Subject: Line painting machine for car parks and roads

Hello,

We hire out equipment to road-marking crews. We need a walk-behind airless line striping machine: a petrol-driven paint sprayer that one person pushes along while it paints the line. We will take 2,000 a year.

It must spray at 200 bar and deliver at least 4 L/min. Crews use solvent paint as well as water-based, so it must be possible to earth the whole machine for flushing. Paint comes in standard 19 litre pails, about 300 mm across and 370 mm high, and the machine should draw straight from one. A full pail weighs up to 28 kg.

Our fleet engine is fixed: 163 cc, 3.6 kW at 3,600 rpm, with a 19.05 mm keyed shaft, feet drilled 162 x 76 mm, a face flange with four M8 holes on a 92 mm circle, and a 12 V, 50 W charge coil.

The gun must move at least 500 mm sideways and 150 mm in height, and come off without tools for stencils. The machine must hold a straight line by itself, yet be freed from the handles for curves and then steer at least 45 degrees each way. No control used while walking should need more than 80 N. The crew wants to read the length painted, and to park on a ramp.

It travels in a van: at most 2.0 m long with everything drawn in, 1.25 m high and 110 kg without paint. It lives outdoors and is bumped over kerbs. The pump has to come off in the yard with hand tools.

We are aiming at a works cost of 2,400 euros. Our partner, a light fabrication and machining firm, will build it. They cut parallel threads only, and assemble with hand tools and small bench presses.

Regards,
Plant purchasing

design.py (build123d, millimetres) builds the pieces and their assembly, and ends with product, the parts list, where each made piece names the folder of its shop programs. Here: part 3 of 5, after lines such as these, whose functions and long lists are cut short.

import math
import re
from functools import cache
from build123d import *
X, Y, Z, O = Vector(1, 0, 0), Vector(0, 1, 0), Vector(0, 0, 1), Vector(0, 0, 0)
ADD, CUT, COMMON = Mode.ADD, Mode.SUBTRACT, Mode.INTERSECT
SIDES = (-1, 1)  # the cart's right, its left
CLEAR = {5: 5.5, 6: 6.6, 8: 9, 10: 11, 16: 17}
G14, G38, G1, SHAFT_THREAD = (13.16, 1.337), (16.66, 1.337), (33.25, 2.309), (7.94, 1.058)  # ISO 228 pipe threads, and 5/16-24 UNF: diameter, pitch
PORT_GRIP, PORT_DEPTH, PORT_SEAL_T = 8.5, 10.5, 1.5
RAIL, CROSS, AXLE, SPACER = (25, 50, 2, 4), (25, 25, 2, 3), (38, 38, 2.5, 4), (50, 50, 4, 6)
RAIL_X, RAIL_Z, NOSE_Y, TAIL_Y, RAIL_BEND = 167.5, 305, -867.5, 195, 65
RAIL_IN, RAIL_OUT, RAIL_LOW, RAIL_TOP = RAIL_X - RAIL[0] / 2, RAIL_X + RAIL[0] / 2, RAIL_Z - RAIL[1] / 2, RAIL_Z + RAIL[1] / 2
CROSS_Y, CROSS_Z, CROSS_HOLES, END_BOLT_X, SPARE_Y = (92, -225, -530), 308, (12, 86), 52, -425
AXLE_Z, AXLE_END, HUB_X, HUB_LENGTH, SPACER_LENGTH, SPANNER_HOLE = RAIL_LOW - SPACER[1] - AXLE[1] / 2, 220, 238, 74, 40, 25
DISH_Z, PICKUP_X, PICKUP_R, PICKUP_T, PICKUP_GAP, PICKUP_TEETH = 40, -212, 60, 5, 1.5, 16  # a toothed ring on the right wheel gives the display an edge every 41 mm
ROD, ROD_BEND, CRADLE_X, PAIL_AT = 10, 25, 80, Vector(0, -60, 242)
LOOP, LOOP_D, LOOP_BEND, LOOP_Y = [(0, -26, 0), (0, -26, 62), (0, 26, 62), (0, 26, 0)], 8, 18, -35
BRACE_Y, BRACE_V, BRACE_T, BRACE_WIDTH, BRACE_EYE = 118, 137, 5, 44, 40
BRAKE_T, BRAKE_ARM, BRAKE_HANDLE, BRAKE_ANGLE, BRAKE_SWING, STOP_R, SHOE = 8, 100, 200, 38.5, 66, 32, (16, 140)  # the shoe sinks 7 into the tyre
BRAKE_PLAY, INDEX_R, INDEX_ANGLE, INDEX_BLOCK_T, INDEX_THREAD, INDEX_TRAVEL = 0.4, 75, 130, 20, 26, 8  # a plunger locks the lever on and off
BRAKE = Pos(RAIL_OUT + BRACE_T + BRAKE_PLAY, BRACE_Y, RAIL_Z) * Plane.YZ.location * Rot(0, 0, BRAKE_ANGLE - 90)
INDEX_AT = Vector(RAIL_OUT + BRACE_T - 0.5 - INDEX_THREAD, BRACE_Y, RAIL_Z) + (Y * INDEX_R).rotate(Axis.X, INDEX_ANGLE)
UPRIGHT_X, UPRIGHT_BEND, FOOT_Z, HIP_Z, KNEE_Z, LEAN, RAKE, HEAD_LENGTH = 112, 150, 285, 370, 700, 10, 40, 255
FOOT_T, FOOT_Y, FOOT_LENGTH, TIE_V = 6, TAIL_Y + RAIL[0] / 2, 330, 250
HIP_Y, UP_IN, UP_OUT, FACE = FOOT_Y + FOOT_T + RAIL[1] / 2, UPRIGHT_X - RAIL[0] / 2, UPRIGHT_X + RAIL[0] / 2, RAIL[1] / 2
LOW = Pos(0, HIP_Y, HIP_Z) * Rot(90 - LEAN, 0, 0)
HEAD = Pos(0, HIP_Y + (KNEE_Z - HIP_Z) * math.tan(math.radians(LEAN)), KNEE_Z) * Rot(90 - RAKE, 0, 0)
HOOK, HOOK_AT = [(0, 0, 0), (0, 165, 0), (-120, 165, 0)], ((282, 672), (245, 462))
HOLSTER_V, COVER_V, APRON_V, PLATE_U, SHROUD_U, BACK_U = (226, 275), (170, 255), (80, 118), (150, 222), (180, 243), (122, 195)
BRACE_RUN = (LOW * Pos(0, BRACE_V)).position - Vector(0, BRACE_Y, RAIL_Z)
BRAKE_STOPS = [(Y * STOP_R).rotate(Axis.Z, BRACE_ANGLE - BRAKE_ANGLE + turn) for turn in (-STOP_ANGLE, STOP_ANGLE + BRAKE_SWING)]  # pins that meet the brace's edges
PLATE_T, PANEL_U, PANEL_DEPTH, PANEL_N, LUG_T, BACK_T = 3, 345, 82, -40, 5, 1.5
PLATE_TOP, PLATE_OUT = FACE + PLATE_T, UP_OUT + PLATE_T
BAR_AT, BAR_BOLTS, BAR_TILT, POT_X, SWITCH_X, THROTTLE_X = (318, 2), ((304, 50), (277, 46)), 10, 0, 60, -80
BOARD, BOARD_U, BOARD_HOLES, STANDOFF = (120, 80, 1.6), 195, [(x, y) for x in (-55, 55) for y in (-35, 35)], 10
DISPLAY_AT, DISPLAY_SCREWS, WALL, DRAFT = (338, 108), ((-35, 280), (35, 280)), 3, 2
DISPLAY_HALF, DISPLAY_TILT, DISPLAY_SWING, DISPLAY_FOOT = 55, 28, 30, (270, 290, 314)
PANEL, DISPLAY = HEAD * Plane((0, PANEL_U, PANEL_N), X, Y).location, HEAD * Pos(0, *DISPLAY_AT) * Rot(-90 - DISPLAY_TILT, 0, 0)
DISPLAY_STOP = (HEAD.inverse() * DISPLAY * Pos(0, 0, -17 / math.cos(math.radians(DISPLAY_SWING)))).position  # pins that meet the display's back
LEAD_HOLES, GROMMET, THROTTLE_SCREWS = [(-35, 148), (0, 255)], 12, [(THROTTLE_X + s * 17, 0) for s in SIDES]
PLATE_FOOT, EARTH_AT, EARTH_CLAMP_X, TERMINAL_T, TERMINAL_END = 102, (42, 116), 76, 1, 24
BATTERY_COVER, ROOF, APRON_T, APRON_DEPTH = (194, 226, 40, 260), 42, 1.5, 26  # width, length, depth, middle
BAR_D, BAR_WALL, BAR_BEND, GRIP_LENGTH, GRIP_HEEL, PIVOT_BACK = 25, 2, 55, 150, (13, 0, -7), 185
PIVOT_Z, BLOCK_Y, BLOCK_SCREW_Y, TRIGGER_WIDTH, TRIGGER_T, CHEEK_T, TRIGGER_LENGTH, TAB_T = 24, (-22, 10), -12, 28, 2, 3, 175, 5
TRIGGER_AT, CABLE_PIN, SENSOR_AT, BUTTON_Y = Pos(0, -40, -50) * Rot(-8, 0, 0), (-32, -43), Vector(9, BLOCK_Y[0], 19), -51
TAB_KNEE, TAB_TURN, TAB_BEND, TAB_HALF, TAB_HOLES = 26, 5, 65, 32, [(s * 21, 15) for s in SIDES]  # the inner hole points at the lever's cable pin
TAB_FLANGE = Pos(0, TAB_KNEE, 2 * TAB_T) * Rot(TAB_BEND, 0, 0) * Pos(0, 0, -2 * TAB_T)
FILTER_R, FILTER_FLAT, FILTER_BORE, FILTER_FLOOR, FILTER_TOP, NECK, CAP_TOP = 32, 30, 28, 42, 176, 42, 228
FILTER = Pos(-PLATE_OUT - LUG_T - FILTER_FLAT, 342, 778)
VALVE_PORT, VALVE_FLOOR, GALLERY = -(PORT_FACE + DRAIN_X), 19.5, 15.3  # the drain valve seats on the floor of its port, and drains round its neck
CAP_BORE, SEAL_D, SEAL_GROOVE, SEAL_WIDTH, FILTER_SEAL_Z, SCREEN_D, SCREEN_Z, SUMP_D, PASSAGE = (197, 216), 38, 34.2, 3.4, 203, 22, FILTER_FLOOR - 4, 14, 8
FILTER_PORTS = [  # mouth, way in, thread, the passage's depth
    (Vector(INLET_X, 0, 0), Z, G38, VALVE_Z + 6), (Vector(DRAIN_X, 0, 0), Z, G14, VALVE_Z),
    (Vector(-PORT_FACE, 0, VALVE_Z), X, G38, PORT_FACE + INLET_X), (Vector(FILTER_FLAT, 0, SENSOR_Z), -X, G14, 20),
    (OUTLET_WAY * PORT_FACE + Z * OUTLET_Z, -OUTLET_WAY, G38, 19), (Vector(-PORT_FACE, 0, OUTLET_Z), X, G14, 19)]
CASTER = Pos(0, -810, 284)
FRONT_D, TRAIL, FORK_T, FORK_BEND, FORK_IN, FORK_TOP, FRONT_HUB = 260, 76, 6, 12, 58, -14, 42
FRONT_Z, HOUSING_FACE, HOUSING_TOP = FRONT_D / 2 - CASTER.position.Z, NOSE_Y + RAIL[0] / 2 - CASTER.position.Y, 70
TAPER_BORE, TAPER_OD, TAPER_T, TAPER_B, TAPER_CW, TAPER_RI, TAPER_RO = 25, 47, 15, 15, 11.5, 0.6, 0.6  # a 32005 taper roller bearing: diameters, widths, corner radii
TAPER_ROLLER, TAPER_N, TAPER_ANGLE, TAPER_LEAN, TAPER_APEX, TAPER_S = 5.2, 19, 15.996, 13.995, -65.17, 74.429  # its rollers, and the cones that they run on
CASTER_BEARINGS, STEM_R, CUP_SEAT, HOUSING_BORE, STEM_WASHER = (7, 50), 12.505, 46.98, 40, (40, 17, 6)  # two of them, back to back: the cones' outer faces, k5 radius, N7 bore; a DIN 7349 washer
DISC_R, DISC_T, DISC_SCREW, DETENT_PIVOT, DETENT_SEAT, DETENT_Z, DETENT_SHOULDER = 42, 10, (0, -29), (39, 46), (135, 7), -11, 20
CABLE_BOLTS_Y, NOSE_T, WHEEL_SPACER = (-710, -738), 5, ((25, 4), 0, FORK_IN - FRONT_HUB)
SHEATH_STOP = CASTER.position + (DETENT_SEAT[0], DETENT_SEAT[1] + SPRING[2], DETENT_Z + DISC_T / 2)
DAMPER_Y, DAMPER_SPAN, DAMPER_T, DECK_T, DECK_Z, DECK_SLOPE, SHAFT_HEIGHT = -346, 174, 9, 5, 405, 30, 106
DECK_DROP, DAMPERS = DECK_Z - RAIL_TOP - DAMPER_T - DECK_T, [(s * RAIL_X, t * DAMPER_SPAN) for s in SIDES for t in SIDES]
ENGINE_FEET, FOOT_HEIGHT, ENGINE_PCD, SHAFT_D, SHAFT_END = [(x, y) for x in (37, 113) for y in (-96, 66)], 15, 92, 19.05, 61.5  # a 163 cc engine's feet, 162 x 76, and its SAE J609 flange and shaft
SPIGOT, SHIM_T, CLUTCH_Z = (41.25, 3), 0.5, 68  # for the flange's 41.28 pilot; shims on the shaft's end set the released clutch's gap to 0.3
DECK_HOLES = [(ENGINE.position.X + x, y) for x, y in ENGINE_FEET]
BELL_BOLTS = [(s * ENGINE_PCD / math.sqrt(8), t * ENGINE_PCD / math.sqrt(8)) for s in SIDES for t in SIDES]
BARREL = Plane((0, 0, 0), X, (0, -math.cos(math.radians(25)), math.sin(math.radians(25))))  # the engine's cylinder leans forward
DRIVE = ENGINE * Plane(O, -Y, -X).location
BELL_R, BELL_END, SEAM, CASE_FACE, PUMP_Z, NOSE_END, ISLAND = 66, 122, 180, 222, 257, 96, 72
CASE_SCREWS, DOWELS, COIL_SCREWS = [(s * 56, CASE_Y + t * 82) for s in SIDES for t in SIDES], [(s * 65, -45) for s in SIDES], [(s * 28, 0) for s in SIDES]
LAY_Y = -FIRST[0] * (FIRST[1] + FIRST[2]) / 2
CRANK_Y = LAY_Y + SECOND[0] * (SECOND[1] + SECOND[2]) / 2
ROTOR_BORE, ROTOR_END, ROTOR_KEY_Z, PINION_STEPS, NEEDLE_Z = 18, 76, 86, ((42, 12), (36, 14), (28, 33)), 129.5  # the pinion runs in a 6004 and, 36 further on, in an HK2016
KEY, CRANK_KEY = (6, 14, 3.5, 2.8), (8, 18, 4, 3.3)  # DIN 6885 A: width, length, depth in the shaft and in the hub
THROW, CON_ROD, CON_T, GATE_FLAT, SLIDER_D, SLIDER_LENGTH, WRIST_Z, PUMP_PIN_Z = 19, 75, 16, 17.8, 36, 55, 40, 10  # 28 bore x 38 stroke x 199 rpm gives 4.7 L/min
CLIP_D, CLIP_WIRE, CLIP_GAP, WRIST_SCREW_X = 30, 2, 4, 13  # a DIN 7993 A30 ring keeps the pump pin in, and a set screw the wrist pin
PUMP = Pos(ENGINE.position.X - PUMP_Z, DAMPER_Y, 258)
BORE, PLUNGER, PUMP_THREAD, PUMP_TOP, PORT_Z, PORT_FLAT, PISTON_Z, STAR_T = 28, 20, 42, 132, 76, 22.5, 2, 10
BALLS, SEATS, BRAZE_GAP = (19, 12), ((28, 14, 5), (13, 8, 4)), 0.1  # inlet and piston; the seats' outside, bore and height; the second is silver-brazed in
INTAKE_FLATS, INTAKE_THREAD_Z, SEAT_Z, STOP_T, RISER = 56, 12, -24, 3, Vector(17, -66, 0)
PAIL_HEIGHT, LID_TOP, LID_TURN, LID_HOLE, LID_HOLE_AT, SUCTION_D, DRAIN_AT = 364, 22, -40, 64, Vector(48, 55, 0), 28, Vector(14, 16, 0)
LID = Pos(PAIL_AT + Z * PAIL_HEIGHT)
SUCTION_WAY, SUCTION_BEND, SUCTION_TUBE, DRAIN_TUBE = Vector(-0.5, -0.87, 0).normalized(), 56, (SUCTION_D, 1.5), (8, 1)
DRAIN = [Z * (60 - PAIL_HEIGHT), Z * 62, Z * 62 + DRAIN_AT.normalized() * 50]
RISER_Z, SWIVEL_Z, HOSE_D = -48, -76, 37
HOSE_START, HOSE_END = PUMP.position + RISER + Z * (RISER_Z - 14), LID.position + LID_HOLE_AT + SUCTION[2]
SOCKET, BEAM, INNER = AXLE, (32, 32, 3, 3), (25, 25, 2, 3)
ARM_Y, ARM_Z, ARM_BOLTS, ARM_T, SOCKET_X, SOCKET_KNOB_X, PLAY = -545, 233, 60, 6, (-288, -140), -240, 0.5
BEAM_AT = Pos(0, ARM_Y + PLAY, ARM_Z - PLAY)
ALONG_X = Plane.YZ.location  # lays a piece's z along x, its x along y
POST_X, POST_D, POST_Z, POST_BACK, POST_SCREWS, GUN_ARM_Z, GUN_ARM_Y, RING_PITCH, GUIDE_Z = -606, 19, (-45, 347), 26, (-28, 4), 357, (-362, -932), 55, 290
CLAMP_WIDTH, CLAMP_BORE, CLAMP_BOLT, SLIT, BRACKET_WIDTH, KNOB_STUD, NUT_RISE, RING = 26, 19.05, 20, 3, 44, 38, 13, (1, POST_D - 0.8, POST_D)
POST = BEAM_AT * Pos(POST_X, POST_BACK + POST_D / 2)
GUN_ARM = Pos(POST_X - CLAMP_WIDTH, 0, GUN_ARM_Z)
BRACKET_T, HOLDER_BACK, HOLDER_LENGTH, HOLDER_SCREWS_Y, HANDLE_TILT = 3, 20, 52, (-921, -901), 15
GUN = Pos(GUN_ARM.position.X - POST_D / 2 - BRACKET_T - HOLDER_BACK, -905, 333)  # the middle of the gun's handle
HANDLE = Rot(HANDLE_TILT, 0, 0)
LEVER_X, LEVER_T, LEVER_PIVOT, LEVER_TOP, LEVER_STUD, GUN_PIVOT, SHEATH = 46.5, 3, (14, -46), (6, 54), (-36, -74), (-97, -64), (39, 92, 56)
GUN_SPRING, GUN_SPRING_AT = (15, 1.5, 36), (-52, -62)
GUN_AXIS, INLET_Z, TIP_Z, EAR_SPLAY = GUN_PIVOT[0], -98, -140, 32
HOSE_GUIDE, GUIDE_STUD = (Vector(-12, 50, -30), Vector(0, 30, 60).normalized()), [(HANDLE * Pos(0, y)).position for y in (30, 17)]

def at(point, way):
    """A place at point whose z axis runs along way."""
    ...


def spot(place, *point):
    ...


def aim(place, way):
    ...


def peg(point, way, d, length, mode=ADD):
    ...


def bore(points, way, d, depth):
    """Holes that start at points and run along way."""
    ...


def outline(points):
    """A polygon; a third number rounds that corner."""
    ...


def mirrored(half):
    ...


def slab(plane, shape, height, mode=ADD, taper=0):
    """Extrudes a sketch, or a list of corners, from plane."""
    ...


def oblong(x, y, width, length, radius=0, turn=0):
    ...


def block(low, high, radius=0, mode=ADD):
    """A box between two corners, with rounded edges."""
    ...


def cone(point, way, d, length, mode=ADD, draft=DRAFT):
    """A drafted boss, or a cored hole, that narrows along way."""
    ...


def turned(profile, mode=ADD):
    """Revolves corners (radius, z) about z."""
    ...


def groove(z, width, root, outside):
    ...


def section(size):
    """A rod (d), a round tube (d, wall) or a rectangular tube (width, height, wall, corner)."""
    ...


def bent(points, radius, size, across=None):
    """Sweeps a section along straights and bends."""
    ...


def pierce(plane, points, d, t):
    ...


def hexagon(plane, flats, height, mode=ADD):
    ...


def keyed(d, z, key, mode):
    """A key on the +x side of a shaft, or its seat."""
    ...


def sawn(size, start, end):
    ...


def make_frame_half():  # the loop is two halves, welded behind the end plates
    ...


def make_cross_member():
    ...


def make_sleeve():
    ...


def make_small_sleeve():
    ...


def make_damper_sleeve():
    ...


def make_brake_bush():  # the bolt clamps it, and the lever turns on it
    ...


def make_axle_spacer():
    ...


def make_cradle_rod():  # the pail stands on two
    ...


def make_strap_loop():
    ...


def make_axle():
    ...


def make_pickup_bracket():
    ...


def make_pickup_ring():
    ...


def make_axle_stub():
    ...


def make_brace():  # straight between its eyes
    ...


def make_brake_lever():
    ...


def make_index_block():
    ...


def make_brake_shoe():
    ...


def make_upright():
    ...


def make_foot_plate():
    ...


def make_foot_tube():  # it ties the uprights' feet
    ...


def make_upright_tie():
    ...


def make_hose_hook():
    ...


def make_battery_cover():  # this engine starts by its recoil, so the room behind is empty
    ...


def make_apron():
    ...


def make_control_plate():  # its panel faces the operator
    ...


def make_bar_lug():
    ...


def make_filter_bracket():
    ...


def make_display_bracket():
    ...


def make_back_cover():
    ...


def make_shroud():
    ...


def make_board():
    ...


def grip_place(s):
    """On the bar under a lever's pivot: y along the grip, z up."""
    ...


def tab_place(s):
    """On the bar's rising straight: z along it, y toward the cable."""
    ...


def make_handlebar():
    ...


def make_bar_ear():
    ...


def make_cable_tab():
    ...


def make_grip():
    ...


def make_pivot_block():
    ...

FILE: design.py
# Standard parts: kind, thread, length. Screws in tapped holes are set with thread locker.
SCREWS = {
    "Axle bolt": ("flange", 10, 20), "Foot bolt": ("flange", 10, 45), "Brace bolt": ("flange", 10, 45), "Brake bolt": ("flange", 10, 55), "Nose bolt": ("flange", 10, 50),
    "Arm bolt": ("flange", 10, 50), "Bar bolt": ("ISO4017", 10, 25), "Damper bolt": ("flange", 10, 90), "Plate bolt": ("flange", 8, 40), "Bracket bolt": ("flange", 8, 40),
    "Engine bolt": ("ISO4017", 8, 35), "Earth bolt": ("flange", 8, 20), "Bell bolt": ("flange", 8, 20), "Case bolt": ("flange", 8, 80), "Disc bolt": ("flange", 8, 16),
    "Shaft screw": ("ISO7380", SHAFT_THREAD[0], 19), "Rotor screw": ("ISO7380", 6, 16), "Trim screw": ("ISO4026", 6, 20), "Wrist screw": ("ISO4026", 5, 8),
    "Filter bolt": ("flange", 6, 12), "Guard bolt": ("flange", 6, 10), "Fork bolt": ("ISO4014", 16, 160), "Guide screw": ("ISO4762", 8, 50), "Coil screw": ("ISO4762", 5, 12),
    "Cover screw": ("ISO4762", 5, 12), "Pivot screw": ("ISO4762", 6, 45), "Block screw": ("ISO7380", 5, 35), "Post screw": ("ISO7380", 6, 25), "Holder screw": ("ISO7380", 6, 30),
    "Board screw": ("ISO7045", 3, 6), **{name: ("TAPPING", 4.8, 13) for name in ("Panel screw", "Shroud screw", "Back screw")}, "Display screw": ("ISO7045", 5, 16), "Throttle screw": ("ISO7045", 5, 12),
    **{name: ("ISO10511", 10, 0) for name in ("Axle nut", "Foot nut", "Brace nut", "Arm nut", "Bar nut", "Damper nut")},
    **{name: ("ISO10511", 8, 0) for name in ("Plate nut", "Bracket nut", "Engine nut", "Earth nut", "Adjuster nut")}, **{name: ("ISO10511", 16, 0) for name in ("Wheel nut", "Stem nut", "Fork nut")},
    **{name: ("ISO10511", 6, 0) for name in ("Pivot nut", "Stud nut")}, **{name: ("ISO10511", 5, 0) for name in ("Display nut", "Throttle nut")}}
HEX = {5: (8, 4.7, 6.2), 6: (10, 5.2, 7), 8: (13, 6.8, 9.2), 10: (16, 8.4, 11.4), 16: (24, 14.8, 19.6)}  # across flats, nut, nut with its insert
HEADS = {"ISO4762": (1.66, 1), "ISO7380": (1.8, 0.55), "ISO7045": (1.87, 0.8), "TAPPING": (1.9, 0.83)}  # diameter and height, in threads


@cache
def screw(name):
    kind, d, length = SCREWS[name]
    with BuildPart() as part:
        if kind == "ISO10511":
            flats, nut, height = HEX[d]
            hexagon(Plane.XY, flats, nut)
            peg(O, Z, 0.9 * flats, height)
            bore([O], Z, d, height)
        elif kind in HEADS:
            r, height = HEADS[kind][0] * d / 2, HEADS[kind][1] * d
            turned([(0, 0), (r, 0), (r, height, 0.1 * d if kind == "ISO4762" else 0.45 * d), (0, height)])
            hexagon(Plane.XY.offset(height), 0.65 * d, -height / 2, CUT)
        elif kind != "ISO4026":
            hexagon(Plane.XY, HEX[d][0], d if kind == "flange" else 0.63 * d)
            if kind == "flange":
                turned([(0, 0), (1.1 * d, 0), (1.1 * d, 0.15 * d), (0.7 * d, 0.3 * d), (0, 0.3 * d)])
        if length:
            peg(O, -Z, d, length)
        if kind == "ISO4026":
            hexagon(Plane.XY, d / 2, -d / 2, CUT)
    part.part.label = name
    return part.part


@cache
def ring(outside, inside, height):
    """Washers, bearing rings, seals and pins."""
    with BuildPart() as part:
        peg(O, Z, outside, height)
        if inside:
            bore([O], Z, inside, height)
    return part.part


def make_o_ring():
    with BuildPart() as seal:
        Torus(18.25, 1.25)
    return seal.part


def make_pin_clip():
    gap = math.degrees(2 * math.asin(CLIP_GAP / CLIP_D))
    with BuildPart() as clip:
        Torus(CLIP_D / 2, CLIP_WIRE / 2, major_angle=360 - gap, rotation=(0, 0, gap / 2))
    return clip.part


def make_taper_outer_ring():
    slope = math.tan(math.radians(TAPER_ANGLE))
    with BuildPart() as ring:
        Cylinder(TAPER_OD / 2, TAPER_CW, align=(Align.CENTER, Align.CENTER, Align.MIN))
        fillet(ring.edges().filter_by(GeomType.CIRCLE).sort_by(Axis.Z)[0], TAPER_RO)
        Cone(0.04 - TAPER_APEX * slope, 0.04 + (TAPER_CW - TAPER_APEX) * slope, TAPER_CW, align=(Align.CENTER, Align.CENTER, Align.MIN), mode=Mode.SUBTRACT)
    return ring.part

def make_taper_inner_ring():
    half = math.radians(TAPER_ANGLE - TAPER_LEAN)  # the roller's own taper
    slope = math.tan(math.radians(TAPER_LEAN) - half)
    long = 0.68 * TAPER_B
    low, high = TAPER_T - 0.87 * TAPER_B, TAPER_T - 0.19 * TAPER_B  # the raceway lies between two ribs
    r_low, r_high = (low - TAPER_APEX) * slope + 0.05, (high - TAPER_APEX) * slope + 0.05
    cage = (TAPER_BORE + TAPER_OD) / 4 + 0.2 * TAPER_ROLLER
    flare = 0.41 * TAPER_B * math.tan(math.radians(TAPER_LEAN))
    with BuildPart() as ring:
        with Locations((0, 0, (low + high) / 2)):
            Cone(cage - flare, cage + flare, 0.82 * TAPER_B)
            Cone(cage - flare - 0.12 * TAPER_ROLLER, cage + flare - 0.12 * TAPER_ROLLER, 0.82 * TAPER_B, mode=Mode.SUBTRACT)
        with Locations(*[Rot(0, 0, 360 * k / TAPER_N) * Pos(0, 0, TAPER_APEX) * Rot(0, TAPER_LEAN, 0) * Pos(0, 0, TAPER_S) for k in range(TAPER_N)]):
            Cone((TAPER_S - long / 2) * math.tan(half), (TAPER_S + long / 2) * math.tan(half), long)
        with BuildSketch(Plane.XZ):
            Polygon((TAPER_BORE / 2, TAPER_T - TAPER_B), (r_low + 0.12 * TAPER_ROLLER, TAPER_T - TAPER_B), (r_low + 0.12 * TAPER_ROLLER, low), (r_low, low), (r_high, high),
                    (r_high + 0.35 * TAPER_ROLLER, high), (r_high + 0.35 * TAPER_ROLLER, TAPER_T), (TAPER_BORE / 2, TAPER_T), align=None)
        revolve(axis=Axis.Z)
        fillet(ring.edges().filter_by(GeomType.CIRCLE).group_by(Axis.Z)[-1].sort_by(SortBy.RADIUS)[0], TAPER_RI)
    return ring.part


def make_grease_nipple():
    with BuildPart() as nipple:
        turned([(0, -5.5), (3, -5.5), (3, 3), (2.4, 4), (2.4, 6), (3.25, 7.5, 1), (2, 10.5), (0, 10.5)])
        hexagon(Plane.XY, 7, 3)
    return nipple.part


def make_earth_terminal():
    with BuildPart() as terminal:
        peg(O, Z, 14, TERMINAL_T)
        block((0, -2.5, 0), (16, 2.5, TERMINAL_T))
        peg((14, 0, 2.6), X, 5, TERMINAL_END - 14)
        bore([O], Z, 8.4, TERMINAL_T)
    return terminal.part

def make_earth_clamp():
    """It is parked on an edge that runs along x, and hangs toward -y."""
    jaw = PLATE_T / 2
    half = [(-7, 0), (-7, 4), (0, 4), (0, jaw), (8, jaw), (8, 4, 1), (-14, 9, 10), (-28, 6, 10), (-58, 13, 2), (-58, 6, 2), (-32, 0)]
    with BuildPart() as clamp:
        slab(Plane.YZ.offset(-9), half + [(p[0], -p[1], *p[2:]) for p in half[-2:0:-1]], 18)
        peg((-10.5, -22, 0), X, 5, 21)
    return clamp.part


def make_ball(d):
    with BuildPart() as ball:
        Sphere(d / 2)
    return ball.part


def make_key(size):
    with BuildPart() as key:
        keyed(0, 0, size, ADD)
    return key.part


def make_shoulder_screw(length):
    with BuildPart() as part:
        turned([(0, -11), (3, -11), (3, 0), (3.99, 0), (3.99, length), (6.5, length), (6.5, length + 5.5, 0.6), (0, length + 5.5)])
        hexagon(Plane.XY.offset(length + 5.5), 4, -3.3, CUT)
    return part.part


def make_index_plunger():
    with BuildPart() as body:
        peg(O, -Z, 16, INDEX_THREAD)
        hexagon(Plane.XY, 19, 8)
        bore([Z * 8], -Z, 8.04, INDEX_THREAD + 8)
    return body.part


def make_index_pin():
    with BuildPart() as pin:
        tip = -INDEX_THREAD - INDEX_TRAVEL
        turned([(0, tip), (3.99, tip, 0.6), (3.99, 8), (9.5, 8), (8, 24, 4), (15.5, 29, 2), (15.5, 37, 4), (0, 37)])
    return pin.part


def make_grommet():
    with BuildPart() as grommet:
        turned([(4, -2, 0.4), (8, -2, 0.8), (8, PLATE_T + 2, 0.8), (4, PLATE_T + 2, 0.4)])
        groove(PLATE_T / 2, PLATE_T, GROMMET, 16)
    return grommet.part


def make_lead_gland():
    with BuildPart() as gland:
        turned([(0, -8), (6, -8), (6, 5.5), (8.35, 5.5), (8.35, 22, 4), (0, 22)])
        hexagon(Plane.XY, 15, 3.5)
        bore([Z * -8], Z, 6, 30)
    return gland.part


def make_star_knob(stud_length):
    """The stud's tip is the origin."""
    with BuildPart() as knob:
        peg(O, Z, 10, stud_length)
        peg(Z * stud_length, Z, 22, 15)
        arm = [(12, -12, 14), (32, -6, 3), (32, 6, 3)]
        slab(Plane.XY.offset(stud_length + 14), [(*tuple(Vector(x, y).rotate(Axis.Z, 90 * k + 45))[:2], r) for k in range(4) for x, y, r in arm], 15)
    return knob.part


def make_wing(length=0):
    """A wing screw, or without a length its nut."""
    with BuildPart() as wing:
        cone(O, Z, 16, 10, draft=8)
        slab(Plane.XZ.offset(-1.6), mirrored([(6, 2), (23, 11, 4), (15, 23, 4), (5, 10)]), 3.2)
        peg(O, -Z, 8, length) if length else bore([O], Z, 8, 22)
    return wing.part


# Bought units

def make_rear_tyre():
    with BuildPart() as tyre:
        turned([(116, 6), (160, -10, 60), (AXLE_Z - 4, -4, 14), (AXLE_Z + 0.3, 45, 80), (AXLE_Z - 4, 94, 14), (160, 100, 60), (116, 84)])
    return tyre.part


def make_rear_rim():
    with BuildPart() as rim:
        turned([(10.02, 0.3), (26, 0.3), (26, DISH_Z), (106, DISH_Z), (110, 3), (121, 1), (121, 4), (116, 6), (116, 84), (121, 86), (121, 89), (110, 87), (104, 50, 8), (70, 46, 30), (45, 62, 20), (25, 64), (25, 92), (21, 92), (21, HUB_LENGTH), (10.02, HUB_LENGTH)])
        peg((100, 0, 50), (-0.5, 0, 1), 8, 32)  # valve
    return rim.part


def make_dust_cap(d):
    r = d / 2
    with BuildPart() as cap:
        turned([(r - 1, -8), (r + 0.03, -8), (r + 0.03, 0), (r + 3, 0), (r + 3, 15, 6), (0, 19), (0, 18), (r - 1, 14)])
    return cap.part


def make_front_tyre():
    r = FRONT_D / 2
    with BuildPart() as tyre:
        turned([(64, -34), (100, -45, 40), (r - 3, -40, 10), (r + 0.2, 0, 80), (r - 3, 40, 10), (100, 45, 40), (64, 34)])
        for z in (-24, -8, 8, 24):
            groove(z, 3, FRONT_D - 9, FRONT_D)
        add([Solid.make_box(14, 4, 15, Plane((r - 6, -2, z - 7.5))).rotate(Axis.Z, 9 * k + 4.5 * (row % 2)) for row, z in enumerate((-32, -16, 0, 16, 32)) for k in range(40)], mode=CUT)
    return tyre.part


def make_front_rim():
    hub = FRONT_HUB - 0.3
    with BuildPart() as rim:
        half = [(8.03, hub), (22, hub), (22, 8), (52, 6, 6), (57, 34), (68, 39), (69, 36.5), (64, 34)]
        turned(half + [(p[0], -p[1], *p[2:]) for p in half[::-1]])
    return rim.part


@cache
def make_engine():
    with BuildPart() as engine:
        slab(Plane.YZ.offset(6), [(-80, -91, 8), (50, -91, 8), (50, -58, 10), (84, -18, 30), (62, 72, 25), (-45, 76, 25), (-92, 10, 25), (-72, -40, 20)], 122)
        peg(O, X, 124, 6)
        for y, z in ((-70, -80), (-25, -84), (40, -80), (73, -10), (55, 58), (-10, 70), (-78, 18), (-72, -42)):
            hexagon(Plane.YZ.offset(6).shift_origin((6, y, z)), 12, -5.5)
        slab(Plane.XY.offset(-SHAFT_HEIGHT), oblong(74, -15, 104, 186, 6), FOOT_HEIGHT)
        bore([(x, y, -SHAFT_HEIGHT) for x, y in ENGINE_FEET], Z, CLEAR[8], FOOT_HEIGHT)
        slab(BARREL, oblong(72, 0, 80, 84, 14), 175)
        for k in range(6):
            slab(BARREL.offset(84 + 9 * k), oblong(72, 0, 104, 112, 10), 3)
        slab(BARREL.offset(140), oblong(76, 0, 94, 100, 10), 38)
        slab(BARREL.offset(178), oblong(80, 0, 78, 84, 12), 28, taper=12)  # valve cover
        for x in (44, 116):
            hexagon(BARREL.offset(178).shift_origin(BARREL.from_local_coords((x, -40, 178))), 10, 8)
        peg((22, -68, -62), (0, -1, 0.9), 28, 50)  # oil filler
        block((19, -116, -34), (25, -100, -14), 2)
        peg((45, -125, 60), Z, 36, 32)  # exhaust flange
        for y in (-142, -108):
            hexagon(Plane((45, y, 80), Y, -X), 12, 24)
        block((40, -40, 60), (120, 60, 100))  # tank brackets
        peg((120, -150, 60), X, 40, 33)  # carburettor
        bore([(0, y, z) for y, z in BELL_BOLTS], X, 8, 18)
        bore([O], X, SHAFT_D + 0.1, 28)
        bore([O], X, 41.28, SPIGOT[1] + 1)
    return engine.part


def make_engine_tank():
    with BuildPart() as tank:
        seam = Plane.XY.offset(122)
        slab(seam, oblong(110, 30, 184, 166, 40), -22, taper=14)
        slab(seam, oblong(110, 30, 184, 166, 40), 56, taper=10)
        fillet(tank.faces().sort_by(Axis.Z)[-1].edges(), 22)
        slab(seam, oblong(110, 30, 192, 174, 44), 3)
        peg((108, 34, 178), Z, 68, 15)
        fillet(tank.faces().sort_by(Axis.Z)[-1].edges(), 5)
        with Locations((108, 34, 184)), PolarLocations(34, 10):
            Box(4, 4, 8)
    return tank.part


def make_engine_muffler():
    with BuildPart() as muffler:
        block((38, -192, 92), (146, -72, 178), 9)
        add([Solid.make_box(4, 42, 4, Plane((37, y, 102 + 11 * k))) for y in (-178, -126) for k in range(5)], mode=CUT)
        add([Solid.make_box(8, 4, 14, Plane((37, -176 + 10 * k, 166))) for k in range(9)], mode=CUT)
        add([Solid.make_box(4, 8, 14, Plane((62 + 11 * k, -193, 166))) for k in range(7)], mode=CUT)
        bore([(92, y, 178) for y in (-108, -148)], -Z, 24, 2)
        bore([(76, -192, 140)], Y, 28, 10)
        add(make_engine(), mode=CUT)
    return muffler.part


def make_engine_generator():  # the charge coil under the flywheel, and the socket of its regulator
    with BuildPart() as generator:
        peg(X * 128, X, 110, 20)
        block((128, 0, -9), (148, 98, 9))
    return generator.part


def make_engine_covers():
    with BuildPart() as covers:
        slab(Plane.XZ.offset(72), [(153, 40), (214, 40), (214, 8), (226, 8), (238, 112, 10), (228, 172, 10), (153, 172, 8)], 108)  # air cleaner
        peg((188, -126, 172), Z, 40, 3)
        block((174, -129, 173), (202, -123, 186), 2)
        peg(X * 128, X, 180, 62)  # fan cover and recoil starter
        block((152, -110, 20), (186, -40, 60))
        peg(X * 190, X, 150, 40)
        block((196, 40, 40), (222, 110, 56), 6)
        add(make_engine_generator(), mode=CUT)
    return covers.part


def make_engine_shaft():
    with BuildPart() as shaft:
        peg(Z * -27, Z, SHAFT_D, SHAFT_END + 27)
        block((7, -2.38, 24), (12, 2.38, SHAFT_END))  # its 3/16 in key
        bore([Z * SHAFT_END], -Z, SHAFT_THREAD[0], 22)
    return shaft.part


def make_armature():
    seat = SHAFT_END + SHIM_T
    with BuildPart() as armature:
        turned([(SHAFT_D / 2, 22), (22, 22), (22, 62), (51, 62), (51, CLUTCH_Z), (8, CLUTCH_Z), (8, seat + 2), (4.5, seat + 2), (4.5, seat), (SHAFT_D / 2, seat)])
        block((0, -2.38, 22), (12.1, 2.38, seat), mode=CUT)
    return armature.part


def make_rotor():  # a screw in the pinion's end draws it against the bearing
    with BuildPart() as rotor:
        turned([(ROTOR_BORE / 2, CLUTCH_Z), (51, CLUTCH_Z), (51, 88), (47, 88), (47, 74), (16, 74), (16, 94), (13, 94), (13, NOSE_END), (ROTOR_BORE / 2, NOSE_END)])
        bore([Z * ROTOR_END], -Z, 23, ROTOR_END - CLUTCH_Z)
        block((0, -KEY[0] / 2, CLUTCH_Z), (ROTOR_BORE / 2 + KEY[3], KEY[0] / 2, NOSE_END), mode=CUT)
    return rotor.part


def make_coil():
    with BuildPart() as coil:
        turned([(35, 75), (46, 75), (46, NOSE_END), (18, NOSE_END), (18, 92), (35, 92)])
        pierce(Plane.XY.offset(92), COIL_SCREWS, CLEAR[5], 4)
    return coil.part


def make_pail():
    top = PAIL_HEIGHT
    wall = lambda z: 131 + 14 * z / top
    ribs = [p for z in (top - 82, top - 44) for p in ((wall(z), z), (152, z + 1), (152, z + 4), (wall(z + 5), z + 5))]
    with BuildPart() as pail:
        turned([(0, 0), (wall(0), 0), *ribs, (wall(top - 9), top - 9), (151, top - 8), (151, top), (wall(top) - 2, top), (wall(2) - 2, 2), (0, 2)])
        for s in SIDES:
            slab(Plane.XY.offset(top - 122), oblong(s * 146, 0, 12, 34, 2), 41)  # the bail's ears
    return pail.part


def make_strainer():
    with BuildPart() as strainer:
        turned([(0, -38), (26, -38), (30, -5), (30, 0), (17.5, 0), (17.5, 16), (SUCTION_D / 2 - 0.5, 16), (SUCTION_D / 2 - 0.5, 0), (12, 0), (12, -5), (27, -5), (24, -35), (0, -35)])
        with Locations((0, 0, -22)), PolarLocations(27, 8):
            Box(10, 9, 18, mode=CUT)  # windows of 16 mesh
    return strainer.part


def make_swivel():
    with BuildPart() as swivel:
        hexagon(Plane.XY.offset(-60), 41, 19)
        block((-18, -18, -93), (18, 18, -59), 4)
        way = RISER.normalized()
        path = [way * 16 + Z * SWIVEL_Z, RISER + Z * SWIVEL_Z, RISER + Z * (RISER_Z + 14)]
        bent([p - Z * 6 if k < 2 else p for k, p in enumerate(path)], 19, (SUCTION_D - 6, 2))
        peg(RISER + Z * (RISER_Z - 14), Z, SUCTION_D, 28)
        bore([RISER + Z * (RISER_Z - 14)], Z, 18, 28)
        bore([Z * -56], Z, G1[0], 20)
        bore([Z * -88], Z, 20, 34)
        bore([Z * (SWIVEL_Z - 6)], way, 17, 26)
    return swivel.part


def make_suction_hose():
    lower, upper = HOSE_START + Z * 60, HOSE_END + SUCTION_WAY * 10
    with BuildPart() as hose:
        with BuildLine() as path:
            Line(HOSE_START, lower)
            Spline(lower, (-214, -428, 400), (-222, -464, 560), (-200, -452, 690), (-105, -280, 738), upper, tangents=(Z, -SUCTION_WAY))
            Line(upper, HOSE_END - SUCTION_WAY * 30)
        sweep(at(HOSE_START, Z) * section((HOSE_D, 5)), path.wire())
    return hose.part


def make_hose_clip():
    with BuildPart() as clip:
        sawn((HOSE_D + 1.6, 0.8), -6, 6)
        peg((HOSE_D / 2 + 4.5, -12, 0), Y, 8.5, 24)
    return clip.part


def make_hose_end(thread):
    """A male nipple, the hose's swivel nut and its crimped ferrule."""
    d, flats, tail = thread[0], round(thread[0] + 5.5), 62
    with BuildPart() as end:
        peg(Z * -PORT_GRIP, Z, d, PORT_GRIP + tail)
        hexagon(Plane.XY.offset(PORT_SEAL_T), flats, 7)
        hexagon(Plane.XY.offset(11), flats, 14)
        peg(Z * 30, Z, d + 3, tail - 32)
        bore([Z * -PORT_GRIP], Z, d - 8, PORT_GRIP + tail)
    return end.part


def make_drain_coupling():  # its nut swages a ring onto the tube
    with BuildPart() as coupling:
        hexagon(Plane.XY, 14, -14)
        peg(O, Z, 11, 12)
        hexagon(Plane.XY.offset(3), 14, 7)
        peg(Z * 12, Z, 15, 24)
        bore([O], -Z, DRAIN_TUBE[0], 14)
        bore([O], Z, 6, 36)
    return coupling.part


def make_outlet_elbow():
    """z runs out of the port, y down; its lock nut holds it at that angle."""
    with BuildPart() as elbow:
        peg(Z * -PORT_GRIP, Z, G38[0], 24)
        hexagon(Plane.XY.offset(PORT_SEAL_T), 22, 7)
        block((-12, -12, 13), (12, 12, 39), 5)
        peg((0, 0, 26), Y, 17, 70)
        hexagon(Plane((0, 22, 26), X, Y), 22, 16)
        peg((0, 44, 26), Y, 20, 24)
        bore([Z * -PORT_GRIP], Z, 9, 40)
        bore([(0, 0, 26)], Y, 8, 80)
    return elbow.part


def make_plug():
    with BuildPart() as plug:
        peg(Z * -PORT_GRIP, Z, G14[0], 12)
        peg(Z * PORT_SEAL_T, Z, 18, 3)
        hexagon(Plane.XY.offset(PORT_SEAL_T), 13, 11)
    return plug.part


def make_screen():
    with BuildPart() as screen:
        sawn((SCREEN_D - 0.3, 2), SCREEN_Z, CAP_BORE[1])
        with Locations(*[(0, 0, z) for z in (74, 128, 182)]):
            Box(30, 9, 46, mode=CUT)  # windows of 50 mesh
    return screen.part


def make_transducer():
    with BuildPart() as transducer:
        peg(Z * -PORT_GRIP, Z, G14[0], 12)
        hexagon(Plane.XY.offset(PORT_SEAL_T), 19, 8)
        peg(Z * 2, Z, 16, 32)
    return transducer.part


def make_valve_body():
    """z runs out of the port, y down. Its nose has a gasket and its collar an O-ring; its neck drains at any angle."""
    with BuildPart() as body:
        turned([(0, -VALVE_FLOOR), (7.5, -VALVE_FLOOR), (7.5, 3 - VALVE_FLOOR), (5.5, 3 - VALVE_FLOOR), (5.5, -PORT_GRIP), (G38[0] / 2, -PORT_GRIP), (G38[0] / 2, 0), (12, 0), (12, 4), (0, 4)])
        hexagon(Plane.XY.offset(4), 30, 13)
        bore([Z * -VALVE_FLOOR], Z, 8, 40)
        bore([(0, -10, VALVE_PORT)], Y, 5, 20)
    return body.part


def make_valve_handle():
    with BuildPart() as handle:
        peg(Z * -VALVE_FLOOR, Z, 7.96, 38)
        turned([(0, 17.5), (22, 17.5, 2), (19, 51, 6), (6, 51), (6, 58, 4), (0, 58)])
        slab(Plane.XY.offset(23), [(0, -14), (0, 14), (-48, 5, 3), (-48, -5, 3)], 22)
        bore([Z * -VALVE_FLOOR], Z, 5.5, VALVE_PORT + 3 + VALVE_FLOOR)
        bore([(-10, 0, VALVE_PORT)], X, 5, 20)
    return handle.part


def make_display():  # it tilts about x and looks along z
    half = DISPLAY_HALF - BRACKET_T
    with BuildPart() as display:
        slab(Plane.YZ.offset(-half), oblong(21, 2, 80, 32, 6), 2 * half)
        slab(Plane.XY.offset(18), oblong(0, 14, 84, 44, 3), -1, CUT)  # the screen
        for s in SIDES:
            bore([X * s * half], X * -s, 6, 11)
    return display.part


def make_t_knob():
    with BuildPart() as knob:
        peg(O, -Z, 6, 12)
        peg(O, Z, 13, 42)
        block((-17, -6, 38), (17, 6, 52), 4)
    return knob.part


def make_potentiometer():
    with BuildPart() as body:
        peg(Z * -PLATE_T, -Z, 24, 10)
        peg(Z * -PLATE_T, Z, 8, 8)
        bore([Z * -PLATE_T], Z, 6.05, 8)
    return body.part


def make_pressure_knob():
    with BuildPart() as knob:
        cone(Z * 5.5, Z, 28, 22, draft=5)
        bore([Z * 5.5], Z, 5.92, 14.5)
    return knob.part


def make_panel_nut(d, flats, height):
    with BuildPart() as nut:
        hexagon(Plane.XY, flats, height)
        bore([O], Z, d, height)
    return nut.part


def make_push_button():
    with BuildPart() as button:
        block((-16, -9, -16), (16, 9, 24), 4)
        peg(Z * 24, Z, 14, 5)
        bore([Y * -9], Y, BAR_D, 18)
    return button.part


def make_switch():
    with BuildPart() as switch:
        block((-11.5, -11, -20), (11.5, 11, 0))
        for s in SIDES:  # its spring catches
            slab(Plane.XZ.offset(-6), [(s * x, z) for x, z in ((11, -20), (13.6, -20), (14.9, -PLATE_T - 0.05), (14.2, -PLATE_T - 0.05), (14.2, -0.5), (13.2, -0.5), (12.7, -18.5), (11, -18.5))], 12)
        block((-15.5, -12.5, 0), (15.5, 12.5, 2.2))
        slab(Plane.XZ.offset(-9), [(-12, 2), (12, 2), (12, 8), (0, 5), (-12, 4)], 18)
    return switch.part


def make_throttle():
    with BuildPart() as body:
        slab(Plane.XY, oblong(0, 0, 48, 36, 5), 2)
        block((-6.5, -13, -28), (6.5, 13, 0))
        block((-1.7, -11, -20), (1.7, 11, 2), mode=CUT)
        pierce(Plane.XY, [(x - THROTTLE_X, y) for x, y in THROTTLE_SCREWS], CLEAR[5], 2)
    return body.part


def make_throttle_lever():
    with BuildPart() as lever:
        slab(Plane.YZ.offset(-1.7), [(-4, -16, 3), (4, -16, 3), (4, 32), (-4, 32)], 3.4)
        block((-7, -13, 30), (7, 13, 66), 4)
    return lever.part


def make_cable_clip():
    with BuildPart() as clip:
        slab(Plane.XY, oblong(4, 0, 26, 15, 4), 2)
        peg((20, -7.5, 6), Y, 12, 15)
        bore([(20, -7.5, 6)], Y, 10, 15)
        pierce(Plane.XY, [(0, 0)], 8.4, 2)
    return clip.part


def make_adjuster():
    """A control cable's threaded end, with its lock nut."""
    with BuildPart() as adjuster:
        peg(Z * -12, Z, 8, 36)
        hexagon(Plane.XY, 11, -4)
        bore([Z * -12], Z, 5, 36)
    return adjuster.part

def make_gun():
    with BuildPart() as gun:
        slab(Plane(HANDLE * Plane.XZ.offset(-30).location), oblong(0, 0, 24, 32, 8), 112)
        slab(Plane.YZ.offset(-12), [(-62, -4), (-80, 0), (-90, 24, 2), (-98, 2), (-108, 0, 8), (-140, -38, 6), (-140, -70, 3), (-130, -70, 2), (-127, -54, 3), (-84, -56), (-78, -38, 6), (-62, -32)], 24)
        peg((0, GUN_AXIS, -50), -Z, 26, 62)
        peg((0, GUN_AXIS, -112), -Z, 22, 12)
        block((-11, -122, -98), (11, -100, -76), 2)
        peg((-17, *GUN_PIVOT), X, 6, 34)
        block((-6, -90, -74), (6, -76, GUN_SPRING_AT[1] - 6))  # the trigger's rest
        seat = Vector(0, GUN_SPRING_AT[0], GUN_SPRING_AT[1] + GUN_SPRING[2])
        block(seat - (13, 9, 12), seat + (13, 9, 0), mode=CUT)
        peg(seat, -Z, 10, 4)
        for s in SIDES:  # the handle's flutes, and the hook's pin
            slab(Plane(HANDLE * Plane.YZ.offset(s * 12).location), oblong(-48, 3, 32, 2.5, 1), -s * 0.8, CUT)
            bore([(s * 12, -102, -10)], X * -s, 5, 1.5)
        peg((0, GUN_AXIS, INLET_Z), Y, 14, 72)  # swivel inlet
        for y in (-74, -54):
            hexagon(Plane((0, y, INLET_Z), X, Y), 19, 14)
        bore(GUIDE_STUD[:1], aim(HANDLE, -Y), 8, 14)
    return gun.part


def make_tip_guard():
    """The fan lies across the cart, and leaves between the two ears."""
    with BuildPart() as guard:
        peg((0, GUN_AXIS, -112), -Z, 31, 20)
        peg((0, GUN_AXIS, -132), -Z, 24, 16)
        for s in SIDES:
            ear = Plane(Pos(0, GUN_AXIS + s * 8, TIP_Z - 3) * Rot(s * EAR_SPLAY - 90, 0, 0) * Pos(0, 0, -2.5))
            slab(ear, outline(mirrored([(8, 0), (17, 20, 8), (17, 50, 6)])) - outline(mirrored([(6, 14, 2), (13, 24, 4), (13, 46, 3)])), 5)
        bore([(0, GUN_AXIS, -112)], -Z, 22, 12)
        peg((0, GUN_AXIS + 14, TIP_Z), -Y, 10, 46)  # the reversible tip, its arrow and its mouth
        slab(Plane.XZ.offset(26 - GUN_AXIS), mirrored([(3, TIP_Z + 14, 1), (8, TIP_Z + 3, 2), (6, TIP_Z - 18, 3)]), 7)
        bore([(0, GUN_AXIS, TIP_Z - 4)], -Z, 9, 4)
    return guard.part

def make_gun_trigger():
    y, z = GUN_SPRING_AT
    with BuildPart() as trigger:
        slab(Plane.YZ.offset(-8), [(-82, z - 6), (-28, z - 6), (-24, z - 13, 1), (-19, z - 11, 1), (-22, z, 5), (-82, z)], 16)
        block((-15.5, -82, z - 6), (15.5, -76, z))
        for s in SIDES:
            slab(Plane.YZ.offset(s * 13.3), [(-76, z - 6), (-76, z), (-104, z + 6, 5), (-104, z - 10, 5)], s * 2.2)
        peg((0, y, z), Z, 10, 4)
        bore([(-17, *GUN_PIVOT)], X, 6.1, 34)
    return trigger.part


def make_hose_guide():
    with BuildPart() as coil:
        turned([(11, 0), *[(15 - 3 * (k % 4 > 1), 1.6 * k) for k in range(42)], (11, 65.6)])
    with BuildPart() as guide:
        add(coil.part.moved(at(*HOSE_GUIDE)))
        peg(GUIDE_STUD[1], aim(HANDLE, Y), 8, 24)
        peg(spot(HANDLE, 0, 38, 0), (-12, 26, -15), 5, 20)
    return guide.part


def both(*place):
    """A place on the cart's right and its twin on the left, for a point and a way given on the left."""
    point, way = map(Vector, place)
    return [at((s * point.X, point.Y, point.Z), (s * way.X, way.Y, way.Z)) for s in SIDES]


def upon(place, x):
    """For a plate that is drawn in y and z, with its first face at x."""
    return place * Pos(x, 0, 0) * ALONG_X


if __name__ == "__main__":
    GRIPS, TABS = [grip_place(s) for s in SIDES], [tab_place(s) for s in SIDES]
    BRACE_TOP, WHEELS, INDEX = spot(LOW, UP_OUT, BRACE_V, 0), both((HUB_X, 0, AXLE_Z), X), at(INDEX_AT, -X)
    FRONT = CASTER * at((0, TRAIL, FRONT_Z), X)
    DECK, CLIP = Pos(0, DAMPER_Y, DECK_Z), Pos(CROSS_HOLES[1], CROSS_Y[2], CROSS_Z - CROSS[1] / 2) * Rot(180, 0, 0)
    LAY, CRANK = DRIVE * Pos(0, LAY_Y), DRIVE * Pos(0, CRANK_Y)
    GUIDE, CRANK_PIN = DRIVE * Pos(0, 0, PUMP_Z), CRANK * Pos(0, -THROW, PUMP_Z)
    SLIDER = Pos(spot(CRANK_PIN, 0, -CON_ROD - WRIST_Z, 0))
    PISTON = PUMP * Pos(0, 0, PISTON_Z)
    BOARD_AT = HEAD * Pos(0, BOARD_U, PLATE_TOP - STANDOFF) * Rot(0, 180, 0)
    EARTH, PUMP_PORT = HEAD * Pos(*EARTH_AT, PLATE_TOP), PUMP * at((0, PORT_FLAT, PORT_Z), Y)
    TERMINALS = [EARTH * Rot(0, 0, -65), EARTH * Pos(0, 0, TERMINAL_T) * Rot(0, 0, -115), DECK * Pos(*DECK_HOLES[3], FOOT_HEIGHT) * Rot(0, 0, 90)]
    EARTH_CLAMP, PICKUP = HEAD * Pos(EARTH_CLAMP_X, PLATE_FOOT, FACE + PLATE_T / 2), at((PICKUP_T + PICKUP_GAP - HUB_X - DISH_Z, PICKUP_R, AXLE_Z), X)
    TAPERS = [CASTER * at(Z * z - way * TAPER_T, way) for z, way in zip(CASTER_BEARINGS, (-Z, Z))]
    COVERS, SUCK = LOW * Pos(0, 0, FACE), LID * Pos(LID_HOLE_AT)
    PORTS = [FILTER * at(point, -way) for point, way, *_ in FILTER_PORTS]
    PORTS[2], PORTS[4] = [FILTER * Plane(point, (-Z).cross(-way), -way).location for point, way, *_ in FILTER_PORTS[2:5:2]]
    CLAMPS = [Pos(POST_X, POST.position.Y, GUN_ARM_Z + CLAMP_BOLT) * Rot(0, 0, 180), GUN_ARM * Pos(0, POST.position.Y - CLAMP_BOLT) * Rot(90, 0, 0)]
    WING_AT = spot(CLAMPS[1], 0, CLAMP_BOLT, 0)
    corner = lambda size: size[0] / math.sqrt(2)
    tip = corner(BEAM) - BEAM[3] * (math.sqrt(2) - 1)  # from the beam's middle to its rounded corner
    INNER_AT = BEAM_AT * Pos(0, PLAY, PLAY)
    COUPLING = SUCK * at(DRAIN_AT + DRAIN[2], DRAIN_AT)
    seated = lambda k: math.sqrt(BALLS[k] ** 2 - SEATS[k][1] ** 2) / 2  # a ball's middle over its seat
    GUN_STOP, DETENT = GUN * Pos(*SHEATH), CASTER * Pos(0, 0, DETENT_Z)
    ADJUSTERS = [p * TAB_FLANGE * at((*hole, TAB_T), -Z) for p, hole in zip(TABS, TAB_HOLES)] + [at(SHEATH_STOP, Y), GUN_STOP * at(O, Y)]
    brace = lambda s: Plane((s * RAIL_OUT, BRACE_Y, RAIL_Z), (BRACE_RUN.cross(X) * s), X * s).location
    assembly = Compound(children=[
        *[Pos(0, 0, RAIL_Z) * Rot(0, turn, 0) * make_frame_half() for turn in (180, 0)],  # Frame half
        *[Pos(0, y, CROSS_Z) * ALONG_X * make_cross_member() for y in CROSS_Y],  # Cross member
        *[Pos(s * RAIL_X, 0, RAIL_LOW - SPACER[1] / 2) * Rot(90, 0, 0) * make_axle_spacer() for s in SIDES],  # Axle spacer
        *[Pos(s * CRADLE_X) * make_cradle_rod() for s in SIDES],  # Cradle rod
        *[Pos(s * RAIL_X, LOOP_Y, RAIL_TOP) * make_strap_loop() for s in SIDES],  # Strap loop
        *[p * make_sleeve() for point, way in [((RAIL_IN, y, RAIL_Z), X) for y in (BRACE_Y, ARM_Y - ARM_BOLTS, ARM_Y + ARM_BOLTS)] + [((END_BOLT_X, y - RAIL[0] / 2, RAIL_Z), Y) for y in (NOSE_Y, TAIL_Y)] + [(BRACE_TOP, -X)] for p in both(point, way)],  # Sleeve
        *[p * make_small_sleeve() for point in [(RAIL_IN, y, RAIL_Z) for y in CABLE_BOLTS_Y] + [spot(HEAD, UP_IN, u, 0) for u in PLATE_U] for p in both(point, X)],  # Small sleeve
        CLIP * at(O, -Z) * make_small_sleeve(),  # Small sleeve
        *[Pos(x, DAMPER_Y + y, RAIL_LOW) * make_damper_sleeve() for x, y in DAMPERS],  # Damper sleeve
        Pos(0, 0, AXLE_Z) * ALONG_X * make_axle(),  # Axle
        *[p * make_axle_stub() for p in both((AXLE_END, 0, AXLE_Z), X)],  # Axle stub
        *[p * screw("Axle bolt") for p in both((RAIL_X, 0, AXLE_Z + AXLE[1] / 2 - AXLE[2]), -Z)],  # Axle bolt
        *[p * screw("Axle nut") for p in both((RAIL_X, 0, RAIL_LOW - SPACER[1] + SPACER[2]), Z)],  # Axle nut
        *[p * make_rear_tyre() for p in WHEELS],  # Rear tyre
        *[p * make_rear_rim() for p in WHEELS],  # Rear rim
        *[p * ring(30, 17, 3) for p in [w * Pos(0, 0, HUB_LENGTH + 0.5) for w in WHEELS] + [FRONT * at(Z * s * (FORK_IN + FORK_T), Z * s) for s in SIDES]],  # Washer
        *[p * Pos(0, 0, HUB_LENGTH + 3.5) * screw("Wheel nut") for p in WHEELS],  # Wheel nut
        *[p * Pos(0, 0, 92) * make_dust_cap(42) for p in WHEELS],  # Dust cap
        WHEELS[0] * Pos(0, 0, DISH_Z - PICKUP_T) * make_pickup_ring(),  # Pickup ring
        upon(Pos(0, 0, AXLE_Z), PICKUP_X) * make_pickup_bracket(),  # Pickup bracket
        PICKUP * ring(12, 0, 80),  # Wheel pickup
        *[at((x, PICKUP_R, AXLE_Z), way) * make_panel_nut(12, 17, 4) for x, way in ((PICKUP_X, -X), (PICKUP_X + PICKUP_T, X))],  # Pickup nut
        *[Pos(s * UPRIGHT_X) * make_upright() for s in SIDES],  # Upright
        Pos(0, FOOT_Y + FOOT_T, RAIL_Z) * Rot(90, 0, 0) * make_foot_plate(),  # Foot plate
        Pos(0, FOOT_Y + FOOT_T + SOCKET[0] / 2, FOOT_Z - SOCKET[1] / 2) * ALONG_X * make_foot_tube(),  # Foot tube
        LOW * Pos(0, TIE_V) * ALONG_X * make_upright_tie(),  # Upright tie
        *[Pos(s * (UP_IN - ROD / 2), y, z) * Rot(0, 90 + 90 * s, 0) * make_hose_hook() for y, z in HOOK_AT for s in SIDES],  # Hose hook
        *[p * screw("Foot bolt") for p in both((END_BOLT_X, FOOT_Y + FOOT_T, RAIL_Z), Y)],  # Foot bolt
        *[p * screw("Foot nut") for p in both((END_BOLT_X, FOOT_Y - RAIL[0], RAIL_Z), -Y)],  # Foot nut
        *[brace(s) * make_brace() for s in SIDES],  # Brace
        *[p * screw("Brace bolt") for p in both(BRACE_TOP + X * BRACE_T, X) + [at((-RAIL_OUT - BRACE_T, BRACE_Y, RAIL_Z), -X)]],  # Brace bolt
        *[p * screw("Brace nut") for p in both(BRACE_TOP - X * RAIL[0], -X) + both((RAIL_IN, BRACE_Y, RAIL_Z), -X)],  # Brace nut
        BRAKE * make_brake_lever(),  # Brake lever
        BRAKE * Pos(0, BRAKE_ARM) * make_brake_shoe(),  # Brake shoe
        *[p * ring(6, 3.6, 12) for p in [BRAKE * Pos(q - Z * 4.5) for q in BRAKE_STOPS] + [HEAD * q for q in both(DISPLAY_STOP + X * (DISPLAY_HALF + 3), -X)]],  # Stop pin
        BRAKE * Pos(0, 0, -BRAKE_PLAY) * make_brake_bush(),  # Brake bush
        BRAKE * Pos(0, 0, BRAKE_T + BRAKE_PLAY) * ring(30, 10.5, 2.5),  # Brake washer
        BRAKE * Pos(0, 0, BRAKE_T + BRAKE_PLAY + 2.5) * screw("Brake bolt"),  # Brake bolt
        Pos(INDEX_AT) * ALONG_X * make_index_block(),  # Index block
        INDEX * make_index_plunger(),  # Index plunger
        INDEX * make_index_pin(),  # Index pin
        COVERS * make_battery_cover(),  # Battery cover
        COVERS * make_apron(),  # Apron
        *[COVERS * Pos(s * UPRIGHT_X, v, t) * screw("Panel screw") for row, t in ((COVER_V, WALL), (APRON_V, APRON_T)) for v in row for s in SIDES],  # Panel screw
        HEAD * make_control_plate(),  # Control plate
        *[upon(HEAD, x) * make_bar_lug() for x in (-PLATE_OUT - LUG_T, PLATE_OUT)],  # Bar lug
        upon(FILTER, FILTER_FLAT) * make_filter_bracket(),  # Filter bracket
        *[HEAD * p * screw("Plate bolt") for u in PLATE_U for p in both((PLATE_OUT, u, 0), X)],  # Plate bolt
        *[HEAD * p * screw("Plate nut") for u in PLATE_U for p in both((UP_IN, u, 0), -X)],  # Plate nut
        *[HEAD * at((x, BOARD_U + y, PLATE_TOP), -Z) * ring(4.2, 3, STANDOFF) for x, y in BOARD_HOLES],  # Standoff
        *[HEAD * Pos(x, u, FACE) * make_grommet() for x, u in LEAD_HOLES],  # Grommet
        HEAD * at((*EARTH_AT, FACE), -Z) * screw("Earth bolt"),  # Earth bolt
        *[p * make_earth_terminal() for p in TERMINALS],  # Earth terminal
        EARTH * Pos(0, 0, 2 * TERMINAL_T) * screw("Earth nut"),  # Earth nut
        EARTH_CLAMP * make_earth_clamp(),  # Earth clamp
        BOARD_AT * make_board(),  # Board
        *[BOARD_AT * Pos(x, y, BOARD[2]) * screw("Board screw") for x, y in BOARD_HOLES],  # Board screw
        HEAD * Pos(0, 0, -FACE - BACK_T) * make_back_cover(),  # Back cover
        *[HEAD * p * screw("Back screw") for u in BACK_U for p in both((UPRIGHT_X, u, -FACE - BACK_T), -Z)],  # Back screw
        HEAD * make_display_bracket(),  # Display bracket

        DISPLAY * make_display(),  # Display
        *[HEAD * Pos(x, u, PLATE_TOP + BRACKET_T) * screw("Display screw") for x, u in DISPLAY_SCREWS],  # Display screw
        *[HEAD * at((x, u, FACE), -Z) * screw("Display nut") for x, u in DISPLAY_SCREWS],  # Display nut
        HEAD * make_shroud(),  # Shroud
        *[HEAD * p * screw("Shroud screw") for u in SHROUD_U for p in both((UPRIGHT_X, u, PLATE_TOP + WALL), Z)],  # Shroud screw
        *[HEAD * p * make_t_knob() for p in both((DISPLAY_HALF, *DISPLAY_AT), X)],  # Display knob
        PANEL * Pos(POT_X) * make_potentiometer(),  # Potentiometer
        PANEL * Pos(POT_X) * make_panel_nut(8, 11, 2.5),  # Panel nut
        PANEL * Pos(POT_X, 0, -PLATE_T) * ring(6, 0, 23),  # Potentiometer shaft
        PANEL * Pos(POT_X) * make_pressure_knob(),  # Pressure knob
        PANEL * Pos(SWITCH_X) * make_switch(),  # Switch
        PANEL * Pos(THROTTLE_X) * make_throttle(),  # Throttle
        PANEL * Pos(THROTTLE_X) * make_throttle_lever(),  # Throttle lever
        *[PANEL * Pos(x, y, 2) * screw("Throttle screw") for x, y in THROTTLE_SCREWS],  # Throttle screw
        *[PANEL * at((x, y, -PLATE_T), -Z) * screw("Throttle nut") for x, y in THROTTLE_SCREWS],  # Throttle nut
        Pos(0, 0, 0) * make_handlebar(),  # Handlebar
        *[upon(HEAD, x) * make_bar_ear() for x in (-PLATE_OUT - 2 * LUG_T, PLATE_OUT + LUG_T)],  # Bar ear
        *[HEAD * p * ring(20, 10.5, 2) for hole in BAR_BOLTS for p in both((PLATE_OUT + 2 * LUG_T, *hole), X)],  # Bar washer
        *[HEAD * p * screw("Bar bolt") for hole in BAR_BOLTS for p in both((PLATE_OUT + 2 * LUG_T + 2, *hole), X)],  # Bar bolt

        *[HEAD * p * screw("Bar nut") for hole in BAR_BOLTS for p in both((PLATE_OUT, *hole), -X)],  # Bar nut
        *[p * make_cable_tab() for p in TABS],  # Cable tab
        *[p * Plane(Y * PIVOT_BACK, -Z, Y).location * make_grip() for p in GRIPS],  # Grip
        *[p * make_pivot_block() for p in GRIPS],  # Pivot block
        GRIPS[0] * at(SENSOR_AT + Y * 14, -Y) * ring(4, 0, 26),  # Lever sensor
        GRIPS[1] * Pos(0, BUTTON_Y) * make_push_button(),  # Push button
